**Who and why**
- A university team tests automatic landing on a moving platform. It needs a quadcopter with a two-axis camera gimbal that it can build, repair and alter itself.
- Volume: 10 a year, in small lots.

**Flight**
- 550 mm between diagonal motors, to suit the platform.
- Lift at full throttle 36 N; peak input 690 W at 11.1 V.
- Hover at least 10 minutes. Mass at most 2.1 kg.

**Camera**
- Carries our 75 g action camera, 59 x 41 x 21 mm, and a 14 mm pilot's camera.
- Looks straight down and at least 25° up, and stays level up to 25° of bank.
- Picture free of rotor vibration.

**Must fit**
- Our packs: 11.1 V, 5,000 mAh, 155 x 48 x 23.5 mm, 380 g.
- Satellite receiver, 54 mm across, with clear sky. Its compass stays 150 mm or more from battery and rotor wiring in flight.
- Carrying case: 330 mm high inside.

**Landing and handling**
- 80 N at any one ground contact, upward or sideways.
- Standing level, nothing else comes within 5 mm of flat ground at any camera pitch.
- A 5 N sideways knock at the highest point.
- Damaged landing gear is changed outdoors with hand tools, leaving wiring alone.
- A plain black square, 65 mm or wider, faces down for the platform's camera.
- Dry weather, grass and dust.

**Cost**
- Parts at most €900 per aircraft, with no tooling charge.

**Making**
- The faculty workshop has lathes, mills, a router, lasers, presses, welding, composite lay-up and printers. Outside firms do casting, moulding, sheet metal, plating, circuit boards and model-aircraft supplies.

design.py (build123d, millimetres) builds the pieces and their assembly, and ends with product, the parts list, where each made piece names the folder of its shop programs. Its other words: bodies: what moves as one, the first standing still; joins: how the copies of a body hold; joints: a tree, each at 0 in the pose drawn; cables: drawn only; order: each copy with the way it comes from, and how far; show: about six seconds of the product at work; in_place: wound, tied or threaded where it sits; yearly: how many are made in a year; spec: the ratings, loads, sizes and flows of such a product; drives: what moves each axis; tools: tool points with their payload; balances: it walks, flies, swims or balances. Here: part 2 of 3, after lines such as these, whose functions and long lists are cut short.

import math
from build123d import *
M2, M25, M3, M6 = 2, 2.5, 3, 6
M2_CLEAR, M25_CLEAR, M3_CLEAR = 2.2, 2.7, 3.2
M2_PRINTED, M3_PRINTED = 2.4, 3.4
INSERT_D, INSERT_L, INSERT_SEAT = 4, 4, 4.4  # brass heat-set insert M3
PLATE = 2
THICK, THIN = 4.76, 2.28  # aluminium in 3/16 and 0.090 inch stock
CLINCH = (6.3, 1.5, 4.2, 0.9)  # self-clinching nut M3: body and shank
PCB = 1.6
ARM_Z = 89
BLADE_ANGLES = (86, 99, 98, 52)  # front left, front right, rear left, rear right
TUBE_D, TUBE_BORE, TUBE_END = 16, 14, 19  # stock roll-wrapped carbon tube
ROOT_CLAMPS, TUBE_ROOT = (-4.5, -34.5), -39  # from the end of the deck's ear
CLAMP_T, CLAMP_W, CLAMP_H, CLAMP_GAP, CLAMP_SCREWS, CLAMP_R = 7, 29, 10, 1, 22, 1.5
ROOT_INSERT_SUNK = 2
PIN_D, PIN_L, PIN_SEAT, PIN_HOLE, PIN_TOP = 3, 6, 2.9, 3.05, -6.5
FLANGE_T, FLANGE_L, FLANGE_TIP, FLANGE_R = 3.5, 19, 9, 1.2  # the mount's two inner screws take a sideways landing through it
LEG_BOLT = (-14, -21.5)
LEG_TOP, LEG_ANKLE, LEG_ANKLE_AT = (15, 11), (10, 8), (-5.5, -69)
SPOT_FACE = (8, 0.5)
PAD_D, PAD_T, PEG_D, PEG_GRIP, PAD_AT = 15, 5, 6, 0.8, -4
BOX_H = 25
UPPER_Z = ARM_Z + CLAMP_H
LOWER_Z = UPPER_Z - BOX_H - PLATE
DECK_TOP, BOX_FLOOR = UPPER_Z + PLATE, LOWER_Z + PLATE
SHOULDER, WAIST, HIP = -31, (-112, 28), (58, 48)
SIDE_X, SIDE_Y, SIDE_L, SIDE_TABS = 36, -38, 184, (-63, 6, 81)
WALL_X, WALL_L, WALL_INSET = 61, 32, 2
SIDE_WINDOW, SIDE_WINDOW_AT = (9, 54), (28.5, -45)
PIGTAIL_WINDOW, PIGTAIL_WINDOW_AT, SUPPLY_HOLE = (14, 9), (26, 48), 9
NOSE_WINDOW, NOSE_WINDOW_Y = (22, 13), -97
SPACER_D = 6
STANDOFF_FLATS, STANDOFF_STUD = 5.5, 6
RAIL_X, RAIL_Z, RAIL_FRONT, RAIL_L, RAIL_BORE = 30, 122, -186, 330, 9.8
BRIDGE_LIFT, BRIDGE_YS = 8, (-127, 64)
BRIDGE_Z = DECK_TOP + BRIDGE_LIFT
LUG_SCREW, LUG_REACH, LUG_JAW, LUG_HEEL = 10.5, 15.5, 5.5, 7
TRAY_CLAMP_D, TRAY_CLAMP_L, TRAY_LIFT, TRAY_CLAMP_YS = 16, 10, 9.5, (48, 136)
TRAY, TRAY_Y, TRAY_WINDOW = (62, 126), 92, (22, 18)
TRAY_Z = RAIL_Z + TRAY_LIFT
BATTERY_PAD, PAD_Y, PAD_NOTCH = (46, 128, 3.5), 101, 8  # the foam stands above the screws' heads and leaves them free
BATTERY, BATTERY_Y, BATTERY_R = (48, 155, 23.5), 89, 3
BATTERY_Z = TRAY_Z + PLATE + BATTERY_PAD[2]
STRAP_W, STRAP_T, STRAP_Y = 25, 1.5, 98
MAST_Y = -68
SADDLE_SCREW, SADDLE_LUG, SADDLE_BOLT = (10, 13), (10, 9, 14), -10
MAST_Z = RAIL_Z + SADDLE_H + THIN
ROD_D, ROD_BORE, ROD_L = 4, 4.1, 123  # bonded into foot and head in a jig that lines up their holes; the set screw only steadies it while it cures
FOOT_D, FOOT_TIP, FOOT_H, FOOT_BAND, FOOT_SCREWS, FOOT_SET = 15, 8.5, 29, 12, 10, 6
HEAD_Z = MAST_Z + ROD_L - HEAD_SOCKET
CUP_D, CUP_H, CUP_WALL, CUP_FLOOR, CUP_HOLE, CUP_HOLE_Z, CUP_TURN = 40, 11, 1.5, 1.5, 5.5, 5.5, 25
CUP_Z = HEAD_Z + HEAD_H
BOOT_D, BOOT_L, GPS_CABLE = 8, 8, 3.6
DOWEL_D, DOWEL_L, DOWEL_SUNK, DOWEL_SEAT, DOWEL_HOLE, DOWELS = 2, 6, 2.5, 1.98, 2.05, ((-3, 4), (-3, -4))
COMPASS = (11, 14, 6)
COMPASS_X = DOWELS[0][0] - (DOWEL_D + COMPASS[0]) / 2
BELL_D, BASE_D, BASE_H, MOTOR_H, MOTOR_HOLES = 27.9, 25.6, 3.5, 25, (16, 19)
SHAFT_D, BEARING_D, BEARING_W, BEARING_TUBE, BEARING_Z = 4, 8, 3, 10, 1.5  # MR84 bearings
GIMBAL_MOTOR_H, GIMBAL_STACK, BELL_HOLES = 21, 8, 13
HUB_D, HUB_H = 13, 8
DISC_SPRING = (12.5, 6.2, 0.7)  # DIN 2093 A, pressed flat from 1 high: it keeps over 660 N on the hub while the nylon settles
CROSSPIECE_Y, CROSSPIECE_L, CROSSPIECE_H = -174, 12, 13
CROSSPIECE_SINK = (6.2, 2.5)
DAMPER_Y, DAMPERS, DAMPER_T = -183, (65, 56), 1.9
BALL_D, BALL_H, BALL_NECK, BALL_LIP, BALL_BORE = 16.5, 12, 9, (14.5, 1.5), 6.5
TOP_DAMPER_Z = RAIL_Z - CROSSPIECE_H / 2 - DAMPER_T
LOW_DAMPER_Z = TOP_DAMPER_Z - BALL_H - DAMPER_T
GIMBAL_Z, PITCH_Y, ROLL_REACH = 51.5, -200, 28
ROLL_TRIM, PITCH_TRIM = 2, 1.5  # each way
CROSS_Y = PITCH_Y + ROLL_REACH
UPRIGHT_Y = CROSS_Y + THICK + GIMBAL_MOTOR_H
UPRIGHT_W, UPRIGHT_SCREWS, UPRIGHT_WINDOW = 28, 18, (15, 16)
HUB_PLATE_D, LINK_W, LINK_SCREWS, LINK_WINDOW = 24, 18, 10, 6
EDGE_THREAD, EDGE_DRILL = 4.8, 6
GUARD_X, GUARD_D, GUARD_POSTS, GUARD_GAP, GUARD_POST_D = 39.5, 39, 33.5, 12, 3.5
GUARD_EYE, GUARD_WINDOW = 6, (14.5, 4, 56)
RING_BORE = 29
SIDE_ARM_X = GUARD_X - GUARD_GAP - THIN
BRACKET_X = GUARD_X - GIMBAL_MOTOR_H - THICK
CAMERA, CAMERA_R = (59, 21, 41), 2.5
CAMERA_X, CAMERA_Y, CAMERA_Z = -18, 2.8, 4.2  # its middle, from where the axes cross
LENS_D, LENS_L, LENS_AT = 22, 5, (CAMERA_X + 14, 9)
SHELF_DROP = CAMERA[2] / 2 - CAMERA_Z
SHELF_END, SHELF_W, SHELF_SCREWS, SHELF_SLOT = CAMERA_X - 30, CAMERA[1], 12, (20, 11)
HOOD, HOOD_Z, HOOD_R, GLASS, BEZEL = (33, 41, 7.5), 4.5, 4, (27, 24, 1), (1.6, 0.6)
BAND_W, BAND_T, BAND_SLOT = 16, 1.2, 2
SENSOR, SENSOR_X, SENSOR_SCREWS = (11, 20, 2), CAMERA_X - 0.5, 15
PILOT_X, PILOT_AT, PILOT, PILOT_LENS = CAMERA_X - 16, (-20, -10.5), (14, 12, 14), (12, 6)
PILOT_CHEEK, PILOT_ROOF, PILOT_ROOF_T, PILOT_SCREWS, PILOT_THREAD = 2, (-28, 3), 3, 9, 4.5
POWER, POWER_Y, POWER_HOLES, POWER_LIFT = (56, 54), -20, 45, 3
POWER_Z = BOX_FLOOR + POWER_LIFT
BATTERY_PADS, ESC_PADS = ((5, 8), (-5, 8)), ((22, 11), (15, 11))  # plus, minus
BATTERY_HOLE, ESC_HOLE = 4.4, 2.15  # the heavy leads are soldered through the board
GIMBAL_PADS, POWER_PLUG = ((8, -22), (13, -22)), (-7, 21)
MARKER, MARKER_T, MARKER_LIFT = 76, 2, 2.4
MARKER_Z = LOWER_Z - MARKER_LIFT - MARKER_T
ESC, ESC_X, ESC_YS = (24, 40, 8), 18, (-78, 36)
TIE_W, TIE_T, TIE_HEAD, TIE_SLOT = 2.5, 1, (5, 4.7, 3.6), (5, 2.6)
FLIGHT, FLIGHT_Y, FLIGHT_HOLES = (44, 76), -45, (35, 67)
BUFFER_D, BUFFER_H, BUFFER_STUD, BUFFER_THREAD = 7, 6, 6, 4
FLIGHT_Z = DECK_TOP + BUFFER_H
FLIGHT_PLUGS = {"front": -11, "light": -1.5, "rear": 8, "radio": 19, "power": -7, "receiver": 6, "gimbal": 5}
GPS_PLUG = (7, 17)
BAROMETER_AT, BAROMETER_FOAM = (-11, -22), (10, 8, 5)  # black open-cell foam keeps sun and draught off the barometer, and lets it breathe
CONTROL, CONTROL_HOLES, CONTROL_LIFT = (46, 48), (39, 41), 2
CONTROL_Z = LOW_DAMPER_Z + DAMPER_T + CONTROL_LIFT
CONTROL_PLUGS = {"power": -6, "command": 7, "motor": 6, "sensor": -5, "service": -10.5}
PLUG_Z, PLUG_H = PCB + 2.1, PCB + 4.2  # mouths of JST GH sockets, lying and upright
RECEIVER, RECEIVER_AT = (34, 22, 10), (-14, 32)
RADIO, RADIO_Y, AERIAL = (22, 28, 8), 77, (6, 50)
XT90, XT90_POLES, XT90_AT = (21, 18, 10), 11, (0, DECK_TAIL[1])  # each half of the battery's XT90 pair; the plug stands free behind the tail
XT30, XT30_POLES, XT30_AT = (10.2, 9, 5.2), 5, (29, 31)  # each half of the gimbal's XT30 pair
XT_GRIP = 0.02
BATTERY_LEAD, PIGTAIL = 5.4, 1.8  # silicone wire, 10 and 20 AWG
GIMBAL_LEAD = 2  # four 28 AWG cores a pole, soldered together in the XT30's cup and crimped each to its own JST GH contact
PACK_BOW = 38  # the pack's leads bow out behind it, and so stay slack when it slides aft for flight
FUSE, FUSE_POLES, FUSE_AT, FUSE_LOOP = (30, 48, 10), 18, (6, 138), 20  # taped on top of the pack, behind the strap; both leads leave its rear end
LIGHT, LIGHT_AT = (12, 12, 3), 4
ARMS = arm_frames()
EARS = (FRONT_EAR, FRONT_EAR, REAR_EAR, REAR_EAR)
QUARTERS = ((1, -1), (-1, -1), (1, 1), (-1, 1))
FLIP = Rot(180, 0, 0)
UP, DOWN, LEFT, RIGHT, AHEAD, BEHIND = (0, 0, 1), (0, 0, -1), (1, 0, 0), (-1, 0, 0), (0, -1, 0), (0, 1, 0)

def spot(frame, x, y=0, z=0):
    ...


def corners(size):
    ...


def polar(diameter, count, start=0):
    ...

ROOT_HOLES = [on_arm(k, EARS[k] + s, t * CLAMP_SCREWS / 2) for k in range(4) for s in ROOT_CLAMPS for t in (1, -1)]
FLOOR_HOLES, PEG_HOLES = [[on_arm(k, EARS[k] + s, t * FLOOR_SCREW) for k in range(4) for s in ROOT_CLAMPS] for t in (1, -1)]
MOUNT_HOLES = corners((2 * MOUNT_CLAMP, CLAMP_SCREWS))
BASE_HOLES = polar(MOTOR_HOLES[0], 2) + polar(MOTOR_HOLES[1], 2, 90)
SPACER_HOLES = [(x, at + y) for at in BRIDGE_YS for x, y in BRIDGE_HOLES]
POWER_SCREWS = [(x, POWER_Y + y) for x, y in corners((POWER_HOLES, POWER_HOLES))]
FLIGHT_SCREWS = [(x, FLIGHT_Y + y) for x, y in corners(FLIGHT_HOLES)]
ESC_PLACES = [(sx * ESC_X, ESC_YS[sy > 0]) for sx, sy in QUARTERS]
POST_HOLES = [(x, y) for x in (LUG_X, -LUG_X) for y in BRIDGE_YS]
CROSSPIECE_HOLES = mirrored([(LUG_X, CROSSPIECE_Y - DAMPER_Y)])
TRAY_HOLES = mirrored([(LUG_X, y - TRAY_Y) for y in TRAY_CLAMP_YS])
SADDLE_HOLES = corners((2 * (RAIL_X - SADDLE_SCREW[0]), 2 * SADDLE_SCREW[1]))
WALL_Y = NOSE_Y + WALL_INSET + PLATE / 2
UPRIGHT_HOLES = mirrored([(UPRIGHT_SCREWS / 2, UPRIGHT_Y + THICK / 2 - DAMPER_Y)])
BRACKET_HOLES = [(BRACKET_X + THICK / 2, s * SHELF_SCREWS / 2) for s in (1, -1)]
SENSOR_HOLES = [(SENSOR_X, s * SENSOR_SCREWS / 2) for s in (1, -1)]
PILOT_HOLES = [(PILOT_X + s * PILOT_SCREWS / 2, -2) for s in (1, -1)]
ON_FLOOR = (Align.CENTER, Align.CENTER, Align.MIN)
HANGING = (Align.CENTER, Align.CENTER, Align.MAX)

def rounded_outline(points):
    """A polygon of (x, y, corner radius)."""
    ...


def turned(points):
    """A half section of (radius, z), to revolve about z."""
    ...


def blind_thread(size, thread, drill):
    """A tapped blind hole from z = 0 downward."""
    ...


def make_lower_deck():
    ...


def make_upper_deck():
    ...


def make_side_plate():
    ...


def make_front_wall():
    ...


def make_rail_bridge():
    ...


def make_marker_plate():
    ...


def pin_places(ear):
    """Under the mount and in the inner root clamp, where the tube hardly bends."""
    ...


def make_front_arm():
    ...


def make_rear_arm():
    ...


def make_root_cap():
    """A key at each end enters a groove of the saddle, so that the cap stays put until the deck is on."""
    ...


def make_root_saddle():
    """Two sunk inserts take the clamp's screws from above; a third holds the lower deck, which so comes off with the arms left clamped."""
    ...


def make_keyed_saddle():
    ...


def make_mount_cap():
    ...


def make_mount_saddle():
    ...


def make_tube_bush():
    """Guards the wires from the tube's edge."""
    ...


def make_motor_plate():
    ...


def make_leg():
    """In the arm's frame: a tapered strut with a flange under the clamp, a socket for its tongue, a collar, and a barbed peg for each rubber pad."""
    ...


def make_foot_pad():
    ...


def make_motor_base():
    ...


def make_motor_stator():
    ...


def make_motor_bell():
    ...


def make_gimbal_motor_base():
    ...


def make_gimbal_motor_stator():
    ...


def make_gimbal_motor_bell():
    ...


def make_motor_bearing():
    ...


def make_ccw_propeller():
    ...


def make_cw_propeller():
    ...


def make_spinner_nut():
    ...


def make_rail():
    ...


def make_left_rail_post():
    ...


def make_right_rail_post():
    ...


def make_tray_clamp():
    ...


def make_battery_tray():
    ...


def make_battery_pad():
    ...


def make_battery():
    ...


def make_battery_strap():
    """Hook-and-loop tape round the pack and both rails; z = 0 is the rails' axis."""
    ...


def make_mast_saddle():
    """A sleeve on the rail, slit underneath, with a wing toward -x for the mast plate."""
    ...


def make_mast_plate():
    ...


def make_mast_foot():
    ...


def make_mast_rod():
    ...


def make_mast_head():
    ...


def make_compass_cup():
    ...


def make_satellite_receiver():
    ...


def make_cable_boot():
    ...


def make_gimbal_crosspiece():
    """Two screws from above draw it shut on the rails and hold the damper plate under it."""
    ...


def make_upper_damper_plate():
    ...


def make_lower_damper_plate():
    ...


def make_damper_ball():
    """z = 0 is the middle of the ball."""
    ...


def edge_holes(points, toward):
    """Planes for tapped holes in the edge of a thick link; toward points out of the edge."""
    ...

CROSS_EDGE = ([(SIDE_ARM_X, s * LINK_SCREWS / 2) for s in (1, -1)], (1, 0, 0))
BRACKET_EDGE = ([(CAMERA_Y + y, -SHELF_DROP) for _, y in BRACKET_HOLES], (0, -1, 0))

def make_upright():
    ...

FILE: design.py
def make_roll_arm():
    with BuildPart() as arm:
        with BuildSketch() as outline:
            Circle(HUB_PLATE_D / 2)
            Rectangle(SIDE_ARM_X, LINK_W, align=(Align.MIN, Align.CENTER))
            fillet([v for v in outline.vertices() if 1 < v.X < HUB_PLATE_D / 2], 6)
            with Locations(*polar(BELL_HOLES, 4, 45)):
                SlotCenterToCenter(2 * ROLL_TRIM, M25_CLEAR, mode=Mode.SUBTRACT)
            with Locations((HUB_PLATE_D / 2 + 2, 0)):
                Circle(LINK_WINDOW / 2, mode=Mode.SUBTRACT)
        extrude(amount=THICK)
        with Locations(*edge_holes(*CROSS_EDGE)):
            add(blind_thread(M25, EDGE_THREAD, EDGE_DRILL), mode=Mode.SUBTRACT)
    return arm.part


def make_side_arm():
    """The pitch motor's bell turns inside the ring; +x runs back to the roll arm."""
    with BuildPart() as arm:
        with BuildSketch() as outline:
            Circle(GUARD_D / 2)
            Rectangle(ROLL_REACH + THICK, LINK_W, align=(Align.MIN, Align.CENTER))
            fillet([v for v in outline.vertices() if 1 < v.X < GUARD_D / 2], 6)
            Circle(RING_BORE / 2, mode=Mode.SUBTRACT)
            with Locations(*polar(GUARD_POSTS, 3, 180)):
                Circle(M2_CLEAR / 2, mode=Mode.SUBTRACT)
            with Locations((ROLL_REACH + THICK / 2, 0)), GridLocations(0, LINK_SCREWS, 1, 2):
                Circle(M25_CLEAR / 2, mode=Mode.SUBTRACT)
            with Locations(((GUARD_D / 2 + ROLL_REACH) / 2 - 1, 0)):
                Circle(LINK_WINDOW / 2, mode=Mode.SUBTRACT)
        extrude(amount=THIN)
    return arm.part


def make_motor_guard():
    radius, width, span = GUARD_WINDOW
    with BuildPart() as guard:
        with BuildSketch():
            Circle(GUARD_D / 2)
            Circle(GUARD_EYE / 2, mode=Mode.SUBTRACT)
            with Locations(*polar(GUARD_POSTS, 3, 180)):
                Circle(M2_CLEAR / 2, mode=Mode.SUBTRACT)
            with Locations(*BASE_HOLES):
                Circle(M25_CLEAR / 2, mode=Mode.SUBTRACT)
            with PolarLocations(0, 3):
                SlotArc(Edge.make_circle(radius, start_angle=-span / 2, end_angle=span / 2), width, mode=Mode.SUBTRACT)
        extrude(amount=THIN)
    return guard.part


def make_camera_bracket():
    with BuildPart() as bracket:
        with BuildSketch():
            r = SHELF_W / 2
            add(rounded_outline([(-r, r, r - 1), (-r, -r, r), (CAMERA_Y - r, -SHELF_DROP, 0), (CAMERA_Y + r, -SHELF_DROP, 0), (r, r, r - 1)]))
            with Locations(*polar(BELL_HOLES, 4, 45)):
                SlotCenterToCenter(2 * PITCH_TRIM, M25_CLEAR, rotation=90, mode=Mode.SUBTRACT)
        extrude(amount=THICK)
        with Locations(*edge_holes(*BRACKET_EDGE)):
            add(blind_thread(M25, EDGE_THREAD, EDGE_DRILL), mode=Mode.SUBTRACT)
    return bracket.part


def make_camera_shelf():
    end = BRACKET_X + THICK
    with BuildPart() as shelf:
        with BuildSketch():
            with Locations(((SHELF_END + end) / 2, 0)):
                RectangleRounded(end - SHELF_END, SHELF_W, 1.5)
            with Locations(*BRACKET_HOLES):
                SlotCenterToCenter(2 * PITCH_TRIM, M25_CLEAR, rotation=90, mode=Mode.SUBTRACT)
            with Locations(*SENSOR_HOLES, *PILOT_HOLES):
                Circle(M2 / 2, mode=Mode.SUBTRACT)
            with Locations((LENS_AT[0] + 2, 0)):
                SlotOverall(*SHELF_SLOT, mode=Mode.SUBTRACT)
        extrude(amount=THIN)
    return shelf.part


def make_action_camera():
    """x counts from the roll axis, y and z from the middle of the case."""
    face = Plane.XZ.offset(CAMERA[1] / 2)
    with BuildPart() as camera:
        with Locations((CAMERA_X, 0, 0)):
            Box(*CAMERA)
        fillet(camera.edges().filter_by(Axis.Y), CAMERA_R)
        fillet(camera.edges().group_by(Axis.Y)[0], 0.8)
        with BuildSketch(face), Locations(LENS_AT):
            Circle(LENS_D / 2)
        extrude(amount=LENS_L)
        with BuildSketch(face), Locations((CAMERA_X - CAMERA[0] / 2 + 5, CAMERA[2] / 2 - 7)):  # status lamp
            Circle(1.2)
        extrude(amount=-0.5, mode=Mode.SUBTRACT)
    return camera.part


def make_lens_hood():
    """z runs forward from the camera's face; the origin is on the lens's axis."""
    middle = HOOD_Z - LENS_AT[1]
    with BuildPart() as hood:
        with BuildSketch(), Locations((0, middle)):
            RectangleRounded(*HOOD[:2], HOOD_R)
        extrude(amount=HOOD[2])
        chamfer(hood.edges().group_by(Axis.Z)[-1], 1)
        with BuildSketch(Plane.XY.offset(HOOD[2])):
            RectangleRounded(GLASS[0] + 2 * BEZEL[0], GLASS[1] + 2 * BEZEL[0], HOOD_R + BEZEL[0])
        extrude(amount=BEZEL[1])
        Hole(LENS_D / 2 + 0.2)
        with BuildSketch(Plane.XY.offset(HOOD[2] + BEZEL[1])):
            RectangleRounded(GLASS[0] + 0.4, GLASS[1] + 0.4, HOOD_R + 0.2)
        extrude(amount=-BEZEL[1] - GLASS[2] - 0.3, mode=Mode.SUBTRACT)
        with Locations((0, middle, BAND_SLOT)):  # the strap's ends are glued in at top and bottom
            Box(BAND_W + 1, HOOD[1], BAND_SLOT, align=ON_FLOOR, mode=Mode.SUBTRACT)
    return hood.part


def make_filter_glass():
    with BuildPart() as glass:
        with BuildSketch():
            RectangleRounded(*GLASS[:2], HOOD_R)
        extrude(amount=GLASS[2])
    return glass.part


def make_camera_strap():
    """From the hood's upper slot round the camera and the shelf to the lower one."""
    slot, back, top, under = -CAMERA[1] / 2 - BAND_SLOT, CAMERA[1] / 2, CAMERA[2] / 2, -CAMERA[2] / 2 - THIN
    bar, t = HOOD_Z + HOOD[1] / 2, BAND_T
    inside = [(slot, top + 0.5), (slot, bar), (-back, bar), (back, top), (back, under), (slot, under), (slot, -top + 12)]
    outside = [(slot - t, -top + 12, 0), (slot - t, under - t, t), (back + t, under - t, t), (back + t, top + t * 0.8, t), (-back, bar + t, t), (slot - t, bar + t, t), (slot - t, top + 0.5, 0)]
    with BuildPart() as strap:
        with BuildSketch(Plane.YZ):
            add(rounded_outline([*outside, *[(y, z, 0) for y, z in inside]]))
        extrude(amount=BAND_W / 2, both=True)
    return strap.part


def make_pilot_bracket():
    """A roof under the shelf with a cheek on each side of the pilot's camera; z = 0 is the shelf's underside."""
    (y, z), width = PILOT_AT, PILOT[0] + 2 * PILOT_CHEEK
    with BuildPart() as bracket:
        with BuildSketch(), Locations((0, sum(PILOT_ROOF) / 2)):
            RectangleRounded(width, PILOT_ROOF[1] - PILOT_ROOF[0], 1)
        extrude(amount=-PILOT_ROOF_T)
        with BuildSketch(Plane.YZ), Locations((y, z)):
            Circle(PILOT[1] / 2)
            Rectangle(PILOT[1], -z, align=(Align.CENTER, Align.MIN))
            Circle(M2_PRINTED / 2, mode=Mode.SUBTRACT)
        extrude(amount=width / 2, both=True)
        with Locations((0, y, -PILOT_ROOF_T)):
            Box(PILOT[0], 2 * PILOT[1], 2 * PILOT[2], align=HANGING, mode=Mode.SUBTRACT)
        with Locations(*[(x - PILOT_X, v) for x, v in PILOT_HOLES]):
            Hole(M2_PRINTED / 2)
    return bracket.part


def make_pilot_camera():
    with BuildPart() as camera:
        Box(*PILOT)
        fillet(camera.edges().filter_by(Axis.Y), 3)
        with BuildSketch(Plane.XZ.offset(PILOT[1] / 2)):
            Circle(PILOT_LENS[0] / 2)
        extrude(amount=PILOT_LENS[1])
        chamfer(camera.edges().group_by(Axis.Y)[0], 1)
        with BuildSketch(Plane.XZ.offset(PILOT[1] / 2 + PILOT_LENS[1])):
            Circle(PILOT_LENS[0] / 4)
        extrude(amount=-0.6, mode=Mode.SUBTRACT)
        with GridLocations(PILOT[0], 0, 2, 1):
            Cylinder(M2 / 2, 2 * PILOT_THREAD, rotation=(0, 90, 0), mode=Mode.SUBTRACT)
    return camera.part


# Boards and bought electronics
def bare_board(size, holes, hole):
    with BuildPart() as board:
        with BuildSketch():
            RectangleRounded(*size, 2)
            with GridLocations(*holes, 2, 2):
                Circle(hole / 2, mode=Mode.SUBTRACT)
        extrude(amount=PCB)
    return board.part


def make_power_board():
    with BuildPart() as board:
        add(bare_board(POWER, (POWER_HOLES, POWER_HOLES), M3_CLEAR))
        with Locations(*BATTERY_PADS):
            Hole(BATTERY_HOLE / 2)
        with Locations(*[(sx * x, sy * y) for sx, sy in QUARTERS for x, y in ESC_PADS]):
            Hole(ESC_HOLE / 2)
    return board.part


def make_flight_board():
    return bare_board(FLIGHT, FLIGHT_HOLES, M3_CLEAR)


def make_barometer_foam():
    with BuildPart() as foam:
        with BuildSketch():
            RectangleRounded(*BAROMETER_FOAM[:2], 1)
        extrude(amount=BAROMETER_FOAM[2])
    return foam.part


def make_gimbal_board():
    return bare_board(CONTROL, CONTROL_HOLES, M2_CLEAR)


def make_board_buffer():
    with BuildPart() as buffer:
        Cylinder(BUFFER_D / 2, BUFFER_H, align=ON_FLOOR)
        Cylinder(M3 / 2, BUFFER_STUD, align=HANGING)
        with Locations((0, 0, BUFFER_H)):
            Hole(M3 / 2, BUFFER_THREAD)
    return buffer.part


def module(size, radius=1):
    with BuildPart() as case:
        Box(*size, align=ON_FLOOR)
        fillet(case.edges().filter_by(Axis.Z), radius)
    return case.part


def make_speed_controller():
    with BuildPart() as esc:
        Box(*ESC, align=ON_FLOOR)
        fillet(esc.edges().filter_by(Axis.Y), 1.5)
        with Locations((0, 0, ESC[2])), GridLocations(4, 16, 5, 2):  # ribs of the heat plate
            Box(1.5, 10, 1.6, mode=Mode.SUBTRACT)
    return esc.part


def make_cable_tie():
    with BuildPart() as tie:
        with BuildSketch(Plane.XZ), Locations((0, (ESC[2] - PLATE) / 2)):
            RectangleRounded(ESC[0] + 2 * TIE_T, ESC[2] + PLATE + 2 * TIE_T, TIE_T)
            Rectangle(ESC[0], ESC[2] + PLATE, mode=Mode.SUBTRACT)
        extrude(amount=TIE_W / 2, both=True)
        with Locations((0, 0, ESC[2])):
            Box(*TIE_HEAD, align=ON_FLOOR)
    return tie.part


def make_camera_sensor():
    with BuildPart() as sensor:
        add(module(SENSOR))
        with Locations((0, 0, SENSOR[2])):
            Box(4, 4, 1, align=ON_FLOOR)
        with GridLocations(0, SENSOR_SCREWS, 1, 2):
            Hole(M2_CLEAR / 2)
    return sensor.part


def make_radio():
    with BuildPart() as radio:
        add(module(RADIO))
        with BuildSketch(Plane.XZ.offset(-RADIO[1] / 2)), Locations((0, RADIO[2] / 2)):
            Circle(AERIAL[0] / 2)
        extrude(amount=-AERIAL[1])
        fillet(radio.edges().group_by(Axis.Y)[-1], 2)
    return radio.part


def make_pilot_receiver():
    return module(RECEIVER, 2)


def make_compass():
    return module(COMPASS)


def make_status_light():
    return module(LIGHT)


def make_main_fuse():
    return module(FUSE, 2)


def xt_half(size, nose):
    """The plug's body runs from y = 0 to +y, and its keyed nose enters the mouth of the socket, which runs to -y."""
    w, length, h = size[0] / 2, size[1], size[2]
    cut, wall = 0.3 * h, h / 8
    key = lambda inset: [(inset - w, inset), (w - cut, inset), (w - inset, cut), (w - inset, h - cut), (w - cut, h - inset), (inset - w, h - inset)]
    with BuildPart() as half:
        with BuildSketch(Plane.XZ):
            Polygon(*key(0), align=None)
        extrude(amount=-length if nose else length)
        with BuildSketch(Plane.XZ):
            Polygon(*key(wall - XT_GRIP * nose), align=None)
        extrude(amount=length / 2, mode=Mode.ADD if nose else Mode.SUBTRACT)
    return half.part


def make_battery_plug():
    return xt_half(XT90, True)


def make_battery_socket():
    return xt_half(XT90, False)


def make_gimbal_plug():
    return xt_half(XT30, True)


def make_gimbal_socket():
    return xt_half(XT30, False)


# Standard fasteners
def make_screw(size, length):
    """ISO 7380 button head; M2 is an ISO 4762 cap head."""
    head, high, key = {M2: (3.8, 2, 1.5), M25: (4.7, 1.4, 1.5), M3: (5.7, 1.65, 2)}[size]
    r, tip = size / 2, size * 0.12
    with BuildPart() as screw:
        with BuildSketch(Plane.XZ):
            with BuildLine():
                Polyline((0, high), (0, -length), (r - tip, -length), (r, tip - length), (r, 0), (head / 2, 0), (head / 2, high * 0.15))
                if size == M2:
                    Polyline((head / 2, high * 0.15), (head / 2, high - 0.2), (head / 2 - 0.2, high), (0, high))
                else:
                    RadiusArc((head / 2, high * 0.15), (head * 0.22, high), -head * 0.55)
                    Line((head * 0.22, high), (0, high))
            make_face()
        revolve(axis=Axis.Z)
        with BuildSketch(Plane.XY.offset(high)):
            RegularPolygon(key / 2, 6, major_radius=False)
        extrude(amount=-high * 0.6, mode=Mode.SUBTRACT)
    return screw.part


def make_set_screw():
    with BuildPart() as screw:
        revolve(turned([(0, 0), (M3 / 2, 0), (M3 / 2, -5.6), (M3 / 2 - 0.4, -6), (0, -6)]), Axis.Z)
        with BuildSketch():
            RegularPolygon(0.75, 6, major_radius=False)
        extrude(amount=-2, mode=Mode.SUBTRACT)
    return screw.part


def make_nut(size, flats, high, collar=0):
    with BuildPart() as nut:
        with BuildSketch():
            RegularPolygon(flats / 2, 6, major_radius=False)
        extrude(amount=high)
        if collar:
            Cylinder(flats / 2 - 0.2, high + collar, align=ON_FLOOR)
        Hole(size / 2)
    return nut.part


def make_sleeve(outside, bore, length):
    with BuildPart() as sleeve:
        Cylinder(outside / 2, length, align=ON_FLOOR)
        Hole(bore / 2)
    return sleeve.part


def make_dowel(diameter, length):
    with BuildPart() as dowel:
        Cylinder(diameter / 2, length, align=ON_FLOOR)
        chamfer(dowel.edges().filter_by(GeomType.CIRCLE), diameter / 10)
    return dowel.part


def make_standoff():
    with BuildPart() as standoff:
        with BuildSketch():
            RegularPolygon(STANDOFF_FLATS / 2, 6, major_radius=False)
        extrude(amount=BRIDGE_LIFT)
        Cylinder(M3 / 2, STANDOFF_STUD, align=HANGING)
        with Locations((0, 0, BRIDGE_LIFT)):
            Hole(M3 / 2, STANDOFF_STUD)
    return standoff.part


def make_clinch_nut():
    with BuildPart() as nut:
        Cylinder(CLINCH[0] / 2, CLINCH[1], align=ON_FLOOR)
        Cylinder(CLINCH[2] / 2, CLINCH[3], align=HANGING)
        Hole(M3 / 2)
    return nut.part


def make_insert():
    with BuildPart() as insert:
        Cylinder(INSERT_D / 2, INSERT_L, align=HANGING)
        Hole(M3 / 2)
    return insert.part


# Frames of the sub-assemblies
def facing(origin, x, z):
    return Plane(origin, x_dir=x, z_dir=z).location


def at(points, z, frame=Location()):
    return [frame * Pos(x, y, z) for x, y in points]


MOTORS = [arm * Pos(0, 0, CLAMP_H + PLATE) for arm in ARMS]
ROTORS = [Location((*spot(motor, 0)[:2], ARM_Z + CLAMP_H + PLATE), (0, 0, angle)) for motor, angle in zip(MOTORS, BLADE_ANGLES)]
ROOTS = [ARMS[k] * Pos(EARS[k] + s, 0, 0) for k in range(4) for s in ROOT_CLAMPS]
WHITE_ROOTS, REAR_ROOTS, INNER_ROOTS = ROOTS[0:4:2], ROOTS[4::2], ROOTS[1::2]
LEG_BOLTS = [arm * facing((LEG_BOLT[0], side * (LEG_TOP[1] / 2 - SPOT_FACE[1]), LEG_BOLT[1]), (1, 0, 0), (0, side, 0)) for arm, side in zip(ARMS, (-1, 1, -1, 1))]
POSTS = [Pos(side * RAIL_X, y, RAIL_Z) for side in (1, -1) for y in BRIDGE_YS]
TRAY_CLAMPS = [Pos(side * RAIL_X, y, RAIL_Z) * Rot(0, 0, 90 - 90 * side) * FLIP for y in TRAY_CLAMP_YS for side in (1, -1)]
MAST = Pos(0, MAST_Y, 0)
SADDLES = [MAST * Rot(0, 0, turn) * Pos(RAIL_X, 0, RAIL_Z) for turn in (0, 180)]
CUP = MAST * Pos(0, 0, CUP_Z)
OUTLET = CUP * Rot(0, 0, CUP_TURN)
DAMPED = Pos(0, DAMPER_Y, 0)
EYE = Pos(0, PITCH_Y, GIMBAL_Z)
CRADLE = EYE * Pos(0, CAMERA_Y, CAMERA_Z)
FORWARD, OUTWARD = ((1, 0, 0), (0, -1, 0)), ((0, 1, 0), (1, 0, 0))
UPRIGHT = facing((0, UPRIGHT_Y + THICK, GIMBAL_Z), *FORWARD)
ROLL_MOTOR = facing((0, UPRIGHT_Y, GIMBAL_Z), *FORWARD)
ROLL_ARM = facing((0, CROSS_Y + THICK, GIMBAL_Z), *FORWARD)
SIDE_ARM = facing((SIDE_ARM_X, PITCH_Y, GIMBAL_Z), *OUTWARD)
GUARD = facing((GUARD_X, PITCH_Y, GIMBAL_Z), *OUTWARD)
PITCH_MOTOR = GUARD * FLIP
BRACKET = facing((BRACKET_X, PITCH_Y, GIMBAL_Z), *OUTWARD)
SHELF = EYE * Pos(0, CAMERA_Y, -SHELF_DROP - THIN)
HOOD_FACE = CRADLE * facing((LENS_AT[0], -CAMERA[1] / 2, LENS_AT[1]), *FORWARD)
PILOT_EYE = SHELF * Pos(PILOT_X, *PILOT_AT)
GUARD_HOLES, BELL_SCREWS = polar(GUARD_POSTS, 3, 180), polar(BELL_HOLES, 4, 45)

if __name__ == "__main__":
    root_cap, root_saddle, mount_cap, mount_saddle = make_root_cap(), make_root_saddle(), make_mount_cap(), make_mount_saddle()
    keyed_saddle, leg, foot_pad, bush = make_keyed_saddle(), make_leg(), make_foot_pad(), make_tube_bush()
    front_arm, rear_arm, motor_plate = make_front_arm(), make_rear_arm(), make_motor_plate()
    base, stator, bell, bearing = make_motor_base(), make_motor_stator(), make_motor_bell(), make_motor_bearing()
    small_base, small_stator, small_bell = make_gimbal_motor_base(), make_gimbal_motor_stator(), make_gimbal_motor_bell()
    ccw, cw, spinner = make_ccw_propeller(), make_cw_propeller(), make_spinner_nut()
    side_plate, front_wall, bridge, rail = make_side_plate(), make_front_wall(), make_rail_bridge(), make_rail()
    left_post, right_post, tray_clamp, mast_saddle = make_left_rail_post(), make_right_rail_post(), make_tray_clamp(), make_mast_saddle()
    esc, tie, light, buffer, ball = make_speed_controller(), make_cable_tie(), make_status_light(), make_board_buffer(), make_damper_ball()
    m3 = {length: make_screw(M3, length) for length in (5, 6, 10, 14, 16, 18, 25, 30)}
    m25 = {length: make_screw(M25, length) for length in (5, 6, 8)}
    m2 = {length: make_screw(M2, length) for length in (4, 5, 6, 8)}
    lock_nut, m2_nut, insert = make_nut(M3, 5.5, 2.4, 1.6), make_nut(M2, 4, 1.6), make_insert()
    body_spacer, guard_post = make_sleeve(SPACER_D, M3, BOX_H), make_sleeve(GUARD_POST_D, M2, GUARD_GAP)
    power_sleeve, marker_spacer = make_sleeve(SPACER_D, M3_CLEAR, POWER_LIFT), make_nut(M3, 5.5, MARKER_LIFT)
    small_sleeve, standoff, disc_spring = make_sleeve(4, M2_CLEAR, CONTROL_LIFT), make_standoff(), make_sleeve(*DISC_SPRING)
    arm_pin, dowel, clinch_nut = make_dowel(PIN_D, PIN_L), make_dowel(DOWEL_D, DOWEL_L), make_clinch_nut()
    mount_top, hub_top = CLAMP_H + PLATE, MOTOR_H + HUB_H

    assembly = Compound(children=[
        Pos(0, 0, LOWER_Z) * make_lower_deck(),  # Lower deck
        Pos(0, 0, UPPER_Z) * make_upper_deck(),  # Upper deck
        *[facing((x, SIDE_Y, BOX_FLOOR + BOX_H / 2), *OUTWARD) * side_plate for x in (SIDE_X, -SIDE_X - PLATE)],  # Side plate
        *[facing((x, WALL_Y + PLATE / 2, BOX_FLOOR + BOX_H / 2), *FORWARD) * front_wall for x in (WALL_X, -WALL_X)],  # Front wall
        *[place * body_spacer for place in at(SPACER_HOLES, BOX_FLOOR)],  # Body spacer
        *[place * FLIP * m3[6] for place in at(SPACER_HOLES, LOWER_Z)],  # Spacer screw
        *[place * root_saddle for place in WHITE_ROOTS],  # White root saddle
        *[place * root_saddle for place in REAR_ROOTS],  # Root saddle
        *[place * keyed_saddle for place in INNER_ROOTS],  # Keyed saddle
        *[place * FLIP * root_cap for place in WHITE_ROOTS],  # White root cap
        *[place * FLIP * root_cap for place in REAR_ROOTS + INNER_ROOTS],  # Root cap
        *[place * FLIP * insert for place in at(ROOT_HOLES, BOX_FLOOR + ROOT_INSERT_SUNK)],  # Root insert
        *[place * m3[25] for place in at(ROOT_HOLES, DECK_TOP)],  # Root screw
        *[place * FLIP * insert for place in at(FLOOR_HOLES, BOX_FLOOR)],  # Floor insert
        *[place * FLIP * m3[6] for place in at(FLOOR_HOLES, LOWER_Z)],  # Floor screw

        *[arm * front_arm for arm in ARMS[:2]],  # Front arm
        *[arm * rear_arm for arm in ARMS[2:]],  # Rear arm
        *[arm * facing((x, 0, 0), BEHIND, way) * bush for arm, ear in zip(ARMS, EARS) for x, way in ((TUBE_END, LEFT), (ear + TUBE_ROOT, RIGHT))],  # Tube bush
        *[arm * Pos(x, 0, PIN_TOP - PIN_L) * arm_pin for arm, ear in zip(ARMS, EARS) for x in pin_places(ear)],  # Arm pin
        *[arm * mount_saddle for arm in ARMS],  # Mount saddle
        *[arm * FLIP * mount_cap for arm in ARMS],  # Mount cap
        *[arm * Pos(0, 0, CLAMP_H) * motor_plate for arm in ARMS],  # Motor plate
        *[place * m3[30] for arm in ARMS for place in at(MOUNT_HOLES, mount_top, arm)],  # Mount screw
        *[arm * Pos(x, y, -CLAMP_H - FLANGE_T * (x < 0)) * FLIP * lock_nut for arm in ARMS for x, y in MOUNT_HOLES],  # Mount nut
        *[arm * leg for arm in ARMS],  # Leg
        *[place * m3[16] for place in LEG_BOLTS],  # Leg bolt
        *[place * Pos(0, 0, 2 * SPOT_FACE[1] - LEG_TOP[1]) * FLIP * lock_nut for place in LEG_BOLTS],  # Leg nut
        *[arm * facing((PAD_AT, s * LEG_ANKLE[1] / 2, PAD_D / 2 - ARM_Z), (1, 0, 0), (0, s, 0)) * foot_pad for arm in ARMS for s in (1, -1)],  # Foot pad
        *[arm * Pos(LIGHT_AT, 0, -CLAMP_H) * FLIP * light for arm in ARMS[:2]],  # Status light

        *[motor * base for motor in MOTORS],  # Motor base
        *[motor * stator for motor in MOTORS],  # Motor stator
        *[motor * Pos(0, 0, z) * bearing for motor in MOTORS for z in (BEARING_Z, MOTOR_H - BASE_H - 1 - BEARING_W)],  # Motor bearing
        *[rotor * bell for rotor in ROTORS],  # Motor bell
        *[place * FLIP * m3[5] for motor in MOTORS for place in at(BASE_HOLES, -PLATE, motor)],  # Motor screw
        *[ROTORS[k] * Pos(0, 0, MOTOR_H) * cw for k in (0, 3)],  # CW propeller
        *[ROTORS[k] * Pos(0, 0, MOTOR_H) * ccw for k in (1, 2)],  # CCW propeller
        *[rotor * Pos(0, 0, hub_top) * disc_spring for rotor in ROTORS],  # Disc spring
        *[ROTORS[k] * Pos(0, 0, hub_top + DISC_SPRING[2]) * spinner for k in (0, 3)],  # Black spinner nut
        *[ROTORS[k] * Pos(0, 0, hub_top + DISC_SPRING[2]) * spinner for k in (1, 2)],  # Silver spinner nut

        Pos(0, POWER_Y, POWER_Z) * make_power_board(),  # Power board
        Pos(0, POWER_Y, MARKER_Z) * make_marker_plate(),  # Marker plate
        *[place * marker_spacer for place in at(POWER_SCREWS, LOWER_Z - MARKER_LIFT)],  # Marker spacer
        *[place * power_sleeve for place in at(POWER_SCREWS, BOX_FLOOR)],  # Power board spacer
        *[place * FLIP * m3[16] for place in at(POWER_SCREWS, MARKER_Z)],  # Power board screw
        *[place * lock_nut for place in at(POWER_SCREWS, POWER_Z + PCB)],  # Power board nut
        *[place * esc for place in at(ESC_PLACES, BOX_FLOOR)],  # Speed controller
        *[place * tie for place in at(ESC_PLACES, BOX_FLOOR)],  # Cable tie
        Pos(0, RADIO_Y, UPPER_Z - RADIO[2]) * make_radio(),  # Data radio
        Pos(0, FLIGHT_Y, FLIGHT_Z) * make_flight_board(),  # Flight board
        Pos(0, FLIGHT_Y, FLIGHT_Z) * Pos(*BAROMETER_AT, PCB) * make_barometer_foam(),  # Barometer foam
        *[place * buffer for place in at(FLIGHT_SCREWS, DECK_TOP)],  # Board buffer
        *[place * m3[5] for place in at(FLIGHT_SCREWS, FLIGHT_Z + PCB)],  # Flight board screw
        *[place * FLIP * lock_nut for place in at(FLIGHT_SCREWS, UPPER_Z)],  # Buffer nut
        Pos(*RECEIVER_AT, DECK_TOP) * make_pilot_receiver(),  # Pilot receiver
        Pos(*XT90_AT, BOX_FLOOR) * make_battery_socket(),  # Battery socket
        Pos(*XT90_AT, BOX_FLOOR) * make_battery_plug(),  # Battery plug
        Pos(*XT30_AT, DECK_TOP) * Rot(0, 0, 180) * make_gimbal_socket(),  # Gimbal socket
        Pos(*XT30_AT, DECK_TOP) * Rot(0, 0, 180) * make_gimbal_plug(),  # Gimbal plug

        *[place * standoff for place in at(SPACER_HOLES, DECK_TOP)],  # Bridge spacer
        *[Pos(0, y, BRIDGE_Z) * bridge for y in BRIDGE_YS],  # Rail bridge
        *[place * m3[6] for place in at(SPACER_HOLES, BRIDGE_Z + PLATE)],  # Bridge screw
        *[place * left_post for place in POSTS[:2]],  # Left rail post
        *[place * right_post for place in POSTS[2:]],  # Right rail post
        *[place * insert for place in at(POST_HOLES, RAIL_Z + LUG_JAW)],  # Post insert
        *[place * FLIP * m3[18] for place in at(POST_HOLES, BRIDGE_Z)],  # Post screw
        *[Pos(x, RAIL_FRONT, RAIL_Z) * rail for x in (RAIL_X, -RAIL_X)],  # Rail
        *[place * tray_clamp for place in TRAY_CLAMPS],  # Tray clamp
        *[place * Pos(-LUG_SCREW, 0, LUG_JAW) * insert for place in TRAY_CLAMPS],  # Tray insert
        Pos(0, TRAY_Y, TRAY_Z) * make_battery_tray(),  # Battery tray
        *[place * m3[16] for place in at(TRAY_HOLES, PLATE, Pos(0, TRAY_Y, TRAY_Z))],  # Tray screw
        Pos(0, PAD_Y, TRAY_Z + PLATE) * make_battery_pad(),  # Battery pad
        Pos(*FUSE_AT, BATTERY_Z + BATTERY[2]) * make_main_fuse(),  # Main fuse
        Pos(0, BATTERY_Y, BATTERY_Z) * make_battery(),  # Battery
        Pos(0, STRAP_Y, RAIL_Z) * make_battery_strap(),  # Battery strap

        *[place * mast_saddle for place in SADDLES],  # Mast saddle
        *[place * facing((SADDLE_LUG[0] / 2, 0, SADDLE_BOLT), *OUTWARD) * m3[10] for place in SADDLES],  # Saddle bolt
        *[place * facing((-SADDLE_LUG[0] / 2, 0, SADDLE_BOLT), *OUTWARD) * FLIP * insert for place in SADDLES],  # Lug insert

        *[place * insert for place in at(SADDLE_HOLES, MAST_Z - THIN, MAST)],  # Saddle insert
        MAST * Pos(0, 0, MAST_Z - THIN) * make_mast_plate(),  # Mast plate
        *[place * m3[6] for place in at(SADDLE_HOLES, MAST_Z, MAST)],  # Saddle screw
        MAST * Pos(0, 0, MAST_Z) * make_mast_foot(),  # Mast foot
        *[place * FLIP * m25[8] for place in at(polar(FOOT_SCREWS, 2, 90), MAST_Z - THIN, MAST)],  # Mast foot screw
        facing((ROD_D / 2 + 6, MAST_Y, MAST_Z + FOOT_SET), *OUTWARD) * make_set_screw(),  # Mast set screw
        MAST * Pos(0, 0, MAST_Z) * make_mast_rod(),  # Mast rod
        MAST * Pos(0, 0, HEAD_Z) * make_mast_head(),  # Mast head
        *[place * dowel for place in at(DOWELS, -DOWEL_SUNK, CUP)],  # Compass dowel
        CUP * make_compass_cup(),  # Compass cup
        CUP * Pos(0, 0, CUP_FLOOR) * m3[5],  # Cup screw
        CUP * Pos(COMPASS_X, 0, CUP_FLOOR) * make_compass(),  # Compass
        OUTLET * facing((CUP_D / 2, 0, CUP_HOLE_Z), *OUTWARD) * make_cable_boot(),  # Cable boot
        CUP * Pos(0, 0, CUP_H) * make_satellite_receiver(),  # Satellite receiver

        Pos(0, CROSSPIECE_Y, RAIL_Z) * make_gimbal_crosspiece(),  # Gimbal crosspiece
        *[place * FLIP * clinch_nut for place in at(CROSSPIECE_HOLES, TOP_DAMPER_Z, DAMPED)],  # Crosspiece insert
        *[place * m3[14] for place in at(CROSSPIECE_HOLES, RAIL_Z + CROSSPIECE_H / 2 - CROSSPIECE_SINK[1], DAMPED)],  # Crosspiece screw
        DAMPED * Pos(0, 0, TOP_DAMPER_Z) * make_upper_damper_plate(),  # Upper damper plate
        *[place * ball for place in at(corners(DAMPERS), TOP_DAMPER_Z - BALL_H / 2, DAMPED)],  # Damper ball
        DAMPED * Pos(0, 0, LOW_DAMPER_Z) * make_lower_damper_plate(),  # Lower damper plate
        DAMPED * Pos(0, 0, CONTROL_Z) * make_gimbal_board(),  # Gimbal board
        *[place * small_sleeve for place in at(corners(CONTROL_HOLES), CONTROL_Z - CONTROL_LIFT, DAMPED)],  # Gimbal board spacer
        *[place * m2[8] for place in at(corners(CONTROL_HOLES), CONTROL_Z + PCB, DAMPED)],  # Gimbal board screw
        *[place * FLIP * m2_nut for place in at(corners(CONTROL_HOLES), LOW_DAMPER_Z, DAMPED)],  # Gimbal board nut
        UPRIGHT * make_upright(),  # Upright
        *[place * m25[6] for place in at(UPRIGHT_HOLES, LOW_DAMPER_Z + DAMPER_T, DAMPED)],  # Upright screw
        *[motor * small_base for motor in (ROLL_MOTOR, PITCH_MOTOR)],  # Gimbal motor base
        *[motor * small_stator for motor in (ROLL_MOTOR, PITCH_MOTOR)],  # Gimbal motor stator
        *[motor * Pos(0, 0, z) * bearing for motor in (ROLL_MOTOR, PITCH_MOTOR) for z in (BEARING_Z, GIMBAL_MOTOR_H - BASE_H - 1 - BEARING_W)],  # Gimbal motor bearing
        *[motor * small_bell for motor in (ROLL_MOTOR, PITCH_MOTOR)],  # Gimbal motor bell
        *[place * FLIP * m25[8] for place in at(BASE_HOLES, 0, UPRIGHT)],  # Roll motor screw
        ROLL_ARM * make_roll_arm(),  # Roll arm
        *[place * m25[8] for place in at(BELL_SCREWS, THICK, ROLL_ARM)],  # Roll arm screw
        SIDE_ARM * make_side_arm(),  # Side arm
        *[SIDE_ARM * Pos(ROLL_REACH + THICK / 2, s * LINK_SCREWS / 2, THIN) * m25[6] for s in (1, -1)],  # Side arm screw
        *[place * guard_post for place in at(GUARD_HOLES, THIN, SIDE_ARM)],  # Guard post
        *[place * FLIP * m2[6] for place in at(GUARD_HOLES, 0, SIDE_ARM)],  # Ring screw
        GUARD * make_motor_guard(),  # Motor guard
        *[place * m2[6] for place in at(GUARD_HOLES, THIN, GUARD)],  # Guard screw
        *[place * m25[5] for place in at(BASE_HOLES, THIN, GUARD)],  # Pitch motor screw
        BRACKET * make_camera_bracket(),  # Camera bracket
        *[place * FLIP * m25[8] for place in at(BELL_SCREWS, 0, BRACKET)],  # Bracket screw
        SHELF * make_camera_shelf(),  # Camera shelf
        *[place * FLIP * m25[6] for place in at(BRACKET_HOLES, 0, SHELF)],  # Shelf screw
        SHELF * Pos(SENSOR_X, 0, 0) * FLIP * make_camera_sensor(),  # Camera sensor
        *[place * FLIP * m2[4] for place in at(SENSOR_HOLES, -SENSOR[2], SHELF)],  # Sensor screw
        SHELF * Pos(PILOT_X, 0, 0) * make_pilot_bracket(),  # Pilot bracket
        *[place * FLIP * m2[5] for place in at(PILOT_HOLES, -PILOT_ROOF_T, SHELF)],  # Pilot bracket screw
        PILOT_EYE * make_pilot_camera(),  # Pilot camera
        *[PILOT_EYE * Rot(0, turn, 0) * Pos(0, 0, PILOT[0] / 2 + PILOT_CHEEK) * m2[6] for turn in (90, -90)],  # Pilot camera screw
        CRADLE * make_action_camera(),  # Action camera
        HOOD_FACE * make_lens_hood(),  # Lens hood
        HOOD_FACE * Pos(0, 0, HOOD[2] - GLASS[2] - 0.3) * make_filter_glass(),  # Filter glass
        CRADLE * Pos(LENS_AT[0], 0, 0) * make_camera_strap(),  # Camera strap
    ])


def made(folder, material, finish):
    return {"folder": folder, "material": material, "finish": finish}


def routed(folder, material="phenolic laminate"):
    return made(folder, material, "#1e1e20 plastic")


def printed(folder, finish="#2a2a2a plastic"):
    return made(folder, "PA12", finish)


def unit(name, material, finish, grams, **more):
    return {"bought": name, "material": material, "finish": finish, "grams": grams, **more}


def standard(size, *names):
    bright = {"finish": "zinc steel"} if size.startswith(("ISO7380", "ISO4762")) else {}
    return {name: {"bought": size, **bright} for name in names}


def non_magnetic(size, name):
    return {name: {"bought": f"{size} A4", "material": "stainless steel 316", "finish": "stainless steel"}}


def tapped(size, pitch, points, z0, z1):
    return [{"male": False, "d": size, "pitch": pitch, "from": [x, y, z0], "to": [x, y, z1]} for x, y in points]


def some(name, first, last=None):
    """Copies first to last, or 1 to first."""
    return [f"{name}-{k}" for k in (range(first, last + 1) if last else range(1, first + 1))]


def share(name, k, each):
    """The copies of the k-th arm or motor."""
    return some(name, k * each + 1, (k + 1) * each)


def put(copies, way=None, travel=40):
    step = {"put": [copies] if isinstance(copies, str) else copies}
    return {**step, "from": list(way), "travel": travel} if way else step


def group(name, *steps):
    return {"group": name, "steps": list(steps)}


def arm_way(k, x, y):
    return tuple(Vector(spot(ARMS[k], x, y)) - ARMS[k].position)


ROTOR_NAMES = ("front left rotor", "front right rotor", "rear left rotor", "rear right rotor")
TUBES = some("Front arm", 2) + some("Rear arm", 2)
PROPELLERS = ("CW propeller-1", "CCW propeller-1", "CCW propeller-2", "CW propeller-2")
SPINNERS = ("Black spinner nut-1", "Silver spinner nut-1", "Silver spinner nut-2", "Black spinner nut-2")
ROOT_SADDLES = [copy for pair in zip(some("White root saddle", 2) + some("Root saddle", 2), some("Keyed saddle", 4)) for copy in pair]
RAIL_POSTS = some("Left rail post", 2) + some("Right rail post", 2)
ARM_PINS = [share("Arm pin", k, 2) for k in range(4)]  # in the mount, in the root
MOTOR = "multirotor motor 28 x 25, 920 rpm/V, 11.1 V 15 A, M6 stud with two flats, left-hand if clockwise"
GIMBAL_MOTOR = "brushless gimbal motor 2208, 12 V, 14 ohm"


def carbon_tube(ear, finish):
    """Stock tube, which its supplier cuts to length and drills for the two pins in one setting."""
    length = TUBE_END - ear - TUBE_ROOT
    return unit(f"roll-wrapped carbon fibre tube 16 x 14 x {length}, cut and drilled", "carbon fibre", finish, round(0.073 * length, 1))


def motor_unit(name, k):
    return [f"{name} {part}-{k + 1}" for part in ("base", "stator", "bell")] + share(f"{name} bearing", k, 2)


def arm_steps(k):
    """One arm is built aside, with its motor, leg and feet."""
    n, near = k + 1, (-1, 1, -1, 1)[k]
    return [group(f"motor {n}", put(f"Motor plate-{n}"), put(motor_unit("Motor", k), UP), put(share("Motor screw", k, 4), DOWN)),
            group(f"arm {n}", put(f"Mount saddle-{n}"), put(ARM_PINS[k][0], UP), put(TUBES[k], UP), put(f"Mount cap-{n}", UP), put(f"@motor {n}", UP),
                  put(f"Tube bush-{2 * k + 1}", arm_way(k, 1, 0)), put(f"Tube bush-{2 * k + 2}", arm_way(k, -1, 0)),
                  put(share("Mount screw", k, 4), UP), put(f"Leg-{n}", DOWN), put(share("Mount nut", k, 4), DOWN, 20),
                  put(f"Leg bolt-{n}", arm_way(k, 0, near)), put(f"Leg nut-{n}", arm_way(k, 0, -near)),
                  put(f"Foot pad-{2 * k + 1}", arm_way(k, 0, 1)), put(f"Foot pad-{2 * k + 2}", arm_way(k, 0, -1)),
                  *([put(f"Status light-{n}", DOWN, 15)] if k < 2 else []))]


def lead(d, finish, *points, body="frame"):
    """A fixed lead along straight runs through points, each corner rounded to four diameters where there is room."""
    points = [Vector(p) for p in points]
    runs = [b - a for a, b in zip(points, points[1:])]
    wants = [0, *[4 * d * math.tan(math.radians(a.get_angle(b)) / 2) for a, b in zip(runs, runs[1:])], 0]
    room = [min(1, 0.98 * run.length / (a + b)) for run, a, b in zip(runs, wants, wants[1:])]
    through = [(points[0], runs[0])]
    for k, (before, after) in enumerate(zip(runs, runs[1:]), 1):
        cut = wants[k] * min(room[k - 1], room[k])
        through += [(points[k] - before.normalized() * cut, before), (points[k] + after.normalized() * cut, after)]
    through.append((points[-1], runs[-1]))
    return {"d": d, "finish": finish, "through": [[body, tuple(p), tuple(way.normalized())] for p, way in through]}


def slack_lead(d, finish, *stops):
    """A lead that hangs free between stops of (body, point, direction)."""
    return {"d": d, "finish": finish, "through": [[body, point, tuple(Vector(way).normalized())] for body, point, way in stops]}


RED, BLACK, YELLOW, ORANGE, PINK = "#d03030 rubber", "black rubber", "#d8c060 rubber", "#d88830 rubber", "#c07888 rubber"
MOTOR_LEADS_AT = (BASE_D / 2 - 0.5, CLAMP_H + PLATE + BASE_H / 2)
# The front left motor's spare wire leaves the foot level, and stands up clear of the turning bell.
TALL_LOOP = ((29.5, 0), (29.5, 25.5), (18.4, 25.5), (18.4, MOTOR_LEADS_AT[1]), MOTOR_LEADS_AT)
FLAT_LOOP, LIGHT_LOOP = ((36, 0), (36, MOTOR_LEADS_AT[1]), MOTOR_LEADS_AT), 26
POWER_TOP, ESC_TOP = POWER_Z + PCB, BOX_FLOOR + ESC[2]
FLIGHT_MOUTH, CONTROL_MOUTH = FLIGHT_Z + PLUG_Z, CONTROL_Z + PLUG_Z


def from_flight_side(side, plug, down_to, out=0):
    """Out of a socket on the flight board's side and down through the deck's window."""
    y, x = FLIGHT_Y + FLIGHT_PLUGS[plug], side * (SIDE_WINDOW_AT[0] + out)
    return [(side * FLIGHT[0] / 2, y, FLIGHT_MOUTH), (x, y, FLIGHT_MOUTH), (x, y, down_to)]


def arm_leads(k):
    """Supply and signal to one speed controller, its three phases through the tube, and a front arm's light."""
    (side, end), (x, y), arm, mouth = QUARTERS[k], ESC_PLACES[k], ARMS[k], EARS[k] + TUBE_ROOT
    inboard, outboard, over = y - end * (ESC[1] / 2 - 4), y + end * (ESC[1] / 2 - 6), ESC_TOP + 8
    leads = [lead(2.4, colour, (side * u, POWER_Y + end * v, POWER_TOP), (side * u, POWER_Y + end * v, over), (side * u, inboard, over), (side * u, inboard, ESC_TOP))
             for (u, v), colour in zip(ESC_PADS, (RED, BLACK))]
    signal = (x + side * 9, y - end * 10)
    leads.append(lead(1.6, YELLOW if end < 0 else PINK, *from_flight_side(side, "front" if end < 0 else "rear", over - 2), (*signal, over - 2), (*signal, ESC_TOP)))
    for phase in (-1, 0, 1):
        pad, across = (x + side * (5 + 4 * phase), outboard), -side * end * 2.8 * phase
        loop = [(mouth - (26 if end < 0 else 10), 0), *(FLAT_LOOP if k else TALL_LOOP)]
        leads.append(lead(1.8, BLACK, (*pad, ESC_TOP), (*pad, ARM_Z), *[spot(arm, s, across, z) for s, z in loop]))
    if end < 0:
        under = -CLAMP_H - LIGHT[2] / 2
        loop = [(mouth - 20, -3), (LIGHT_LOOP, -3), (LIGHT_LOOP, under), (LIGHT_AT + LIGHT[0] / 2, under)]
        leads.append(lead(1.3, BLACK, *from_flight_side(side, "light", UPPER_Z - 5, 2.5), (side * (SIDE_X - 4), WAIST[0], UPPER_Z - 5), *[spot(arm, s, 0, z) for s, z in loop]))
    return leads


def battery_leads(pole, colour):
    """From the pack to its plug, in the open behind the tail, and from the socket close under the upper deck to the power board.
    The plus lead first turns back into the fuse on top of the pack."""
    x, z, (u, v) = XT90_AT[0] + pole * XT90_POLES / 2, BOX_FLOOR + XT90[2] / 2, BATTERY_PADS[pole < 0]
    tail, pack_x, pack_z = BATTERY_Y + BATTERY[1] / 2, pole * 3 - 10, BATTERY_Z + 5
    lane, high = 2 + 3 * pole, UPPER_Z - BATTERY_LEAD / 2 - 1
    start, bow, fused = (pack_x, tail, pack_z), tail + PACK_BOW, []
    if pole > 0:
        inlet, outlet = [(FUSE_AT[0] + side * FUSE_POLES / 2, FUSE_AT[1] + FUSE[1] / 2, BATTERY_Z + BATTERY[2] + FUSE[2] / 2) for side in (1, -1)]
        fused = [lead(BATTERY_LEAD, colour, start, (pack_x, tail + FUSE_LOOP, pack_z), (inlet[0], tail + FUSE_LOOP, inlet[2]), inlet)]
        start = outlet
    return [*fused,
            lead(BATTERY_LEAD, colour, start, (start[0], bow, start[2]), (start[0], bow, z), (x, XT90_AT[1] + XT90[1] + 15, z), (x, XT90_AT[1] + XT90[1], z)),
            lead(BATTERY_LEAD, colour, (x, XT90_AT[1] - XT90[1], z), (x, XT90_AT[1] - XT90[1] - 7, z), (lane, ESC_YS[1] + 6, high), (lane, POWER_Y + v + 22, high),
                 (u, POWER_Y + v, high), (u, POWER_Y + v, POWER_TOP))]


def gimbal_supply(pole, colour):
    """A pigtail from the power board, whose socket passes the upper deck's window, and the lead from its plug to the gimbal board."""
    x, z, (u, v), (_, y) = XT30_AT[0] + pole * XT30_POLES / 2, DECK_TOP + XT30[2] / 2, GIMBAL_PADS[pole < 0], XT30_AT
    under, lane, window, edge = ARM_Z + 3, 11 - pole, PIGTAIL_WINDOW_AT[1], SIDE_X + pole
    return [lead(PIGTAIL, colour, (u, POWER_Y + v, POWER_TOP), (u, POWER_Y + v, under + 1), (lane, POWER_Y, under + 1), (lane, y - 8 - 2 * pole, under + 1),
                 (x, y + 2, under - pole), (x, window, under - pole), (x, window, z), (x, y + XT30[1], z)),
            lead(GIMBAL_LEAD, colour, (x, y - XT30[1], z), (x, y - XT30[1] - 6, z), (edge, 0, z + 6), (edge, FLIGHT_Y, z + 6), (edge, MAST_Y + 8, z), (edge, NOSE_WINDOW_Y + 5 - pole, z),
                 (CONTROL_PLUGS["power"] + pole, NOSE_WINDOW_Y + 5 - pole, z), (CONTROL_PLUGS["power"] + pole, NOSE_WINDOW_Y - 4, RAIL_Z + 7), *over_bridge("power", RAIL_Z + 7, pole))]


def over_bridge(plug, top, aside=0):
    """Over the front bridge and into a socket on the gimbal board's rear edge; the bow is the slack for the dampers."""
    x, edge = CONTROL_PLUGS[plug] + aside, DAMPER_Y + CONTROL[1] / 2
    return [(x, BRIDGE_YS[0], top), (x, edge + 8, CONTROL_MOUTH), (x, edge, CONTROL_MOUTH)]


def electronics_leads():
    rear, front = FLIGHT_Y + FLIGHT[1] / 2, FLIGHT_Y - FLIGHT[1] / 2
    five = (POWER_PLUG[0], POWER_Y + POWER_PLUG[1])
    receiver = (RECEIVER_AT[0] + 10, RECEIVER_AT[1] - RECEIVER[1] / 2, DECK_TOP + RECEIVER[2] / 2)
    radio, gps = (-8, RADIO_Y - RADIO[1] / 2, UPPER_Z - RADIO[2] / 2), (GPS_PLUG[0], FLIGHT_Y + GPS_PLUG[1])
    command, listen = FLIGHT_PLUGS["gimbal"], FLIGHT_PLUGS["receiver"]
    return [
        lead(2, RED, (*five, POWER_Z + PLUG_H), (*five, FLIGHT_MOUTH), (five[0], rear, FLIGHT_MOUTH)),
        lead(1.8, YELLOW, (command, front, FLIGHT_MOUTH), (command, NOSE_WINDOW_Y, FLIGHT_MOUTH), (command, WAIST[0], RAIL_Z + 5), *over_bridge("command", RAIL_Z + 5)),
        lead(1.6, ORANGE, (listen, rear, FLIGHT_MOUTH), (listen, rear + 8, FLIGHT_MOUTH), (receiver[0], receiver[1] - 8, receiver[2]), receiver),
        lead(1.8, PINK, *from_flight_side(-1, "radio", ARM_Z + 4), (-12, ESC_YS[1] - 10, ARM_Z + 4), (radio[0], radio[1] - 12, radio[2]), radio),
        # the receiver's cable swings out, winds once round the mast and goes down behind its foot
        lead(GPS_CABLE, BLACK, spot(OUTLET, COMPASS_X + COMPASS[0] / 2, 0, CUP_HOLE_Z), spot(OUTLET, 42.5, 0, CUP_HOLE_Z), spot(OUTLET, 39, -3, -17),
             *[spot(MAST, x, y, MAST_Z + z) for x, y, z in ((3, -8, 67), (-9, -4, 48), (-6, 10, 31))], (*gps, MAST_Z - 5), (*gps, FLIGHT_Z + PLUG_H)),
        lead(1.2, YELLOW, spot(CUP, COMPASS_X, -COMPASS[1] / 2, CUP_HOLE_Z), spot(CUP, COMPASS_X, -12, CUP_HOLE_Z), spot(CUP, COMPASS_X, -12, CUP_H - 1.5)),
    ]


def across_roll(y, lane):
    """From a socket on the gimbal board's left edge down the upright, where it is laced, and round a loop behind it to the side arm.
    The loop starts on the roll axis, so that rolling only bends it. Leads lie side by side, lane apart."""
    edge, back = CONTROL[0] / 2, UPRIGHT_Y + THICK + 7 + lane
    return [("frame", (edge, y, CONTROL_MOUTH), LEFT), ("frame", (edge + 11 + lane, y + 3, LOW_DAMPER_Z), (0, 0.5, -1)),
            ("frame", (edge + 3 + lane, CROSS_Y + 12, ARM_Z), (-0.6, 1, -0.4)), ("frame", (UPRIGHT_W / 2 + 2 + lane, UPRIGHT_Y + THICK, LOWER_Z + 3), (-0.2, 0.7, -1)),
            ("frame", (0, back, GIMBAL_Z), DOWN), ("roll link", (10, back, GIMBAL_Z - 10), LEFT),
            ("roll link", (UPRIGHT_W / 2 + 5 + lane, UPRIGHT_Y, GIMBAL_Z - 10), (0.5, -1, 0)), ("roll link", (SIDE_ARM_X + 6 + lane, CROSS_Y + THICK, GIMBAL_Z - 9), AHEAD)]
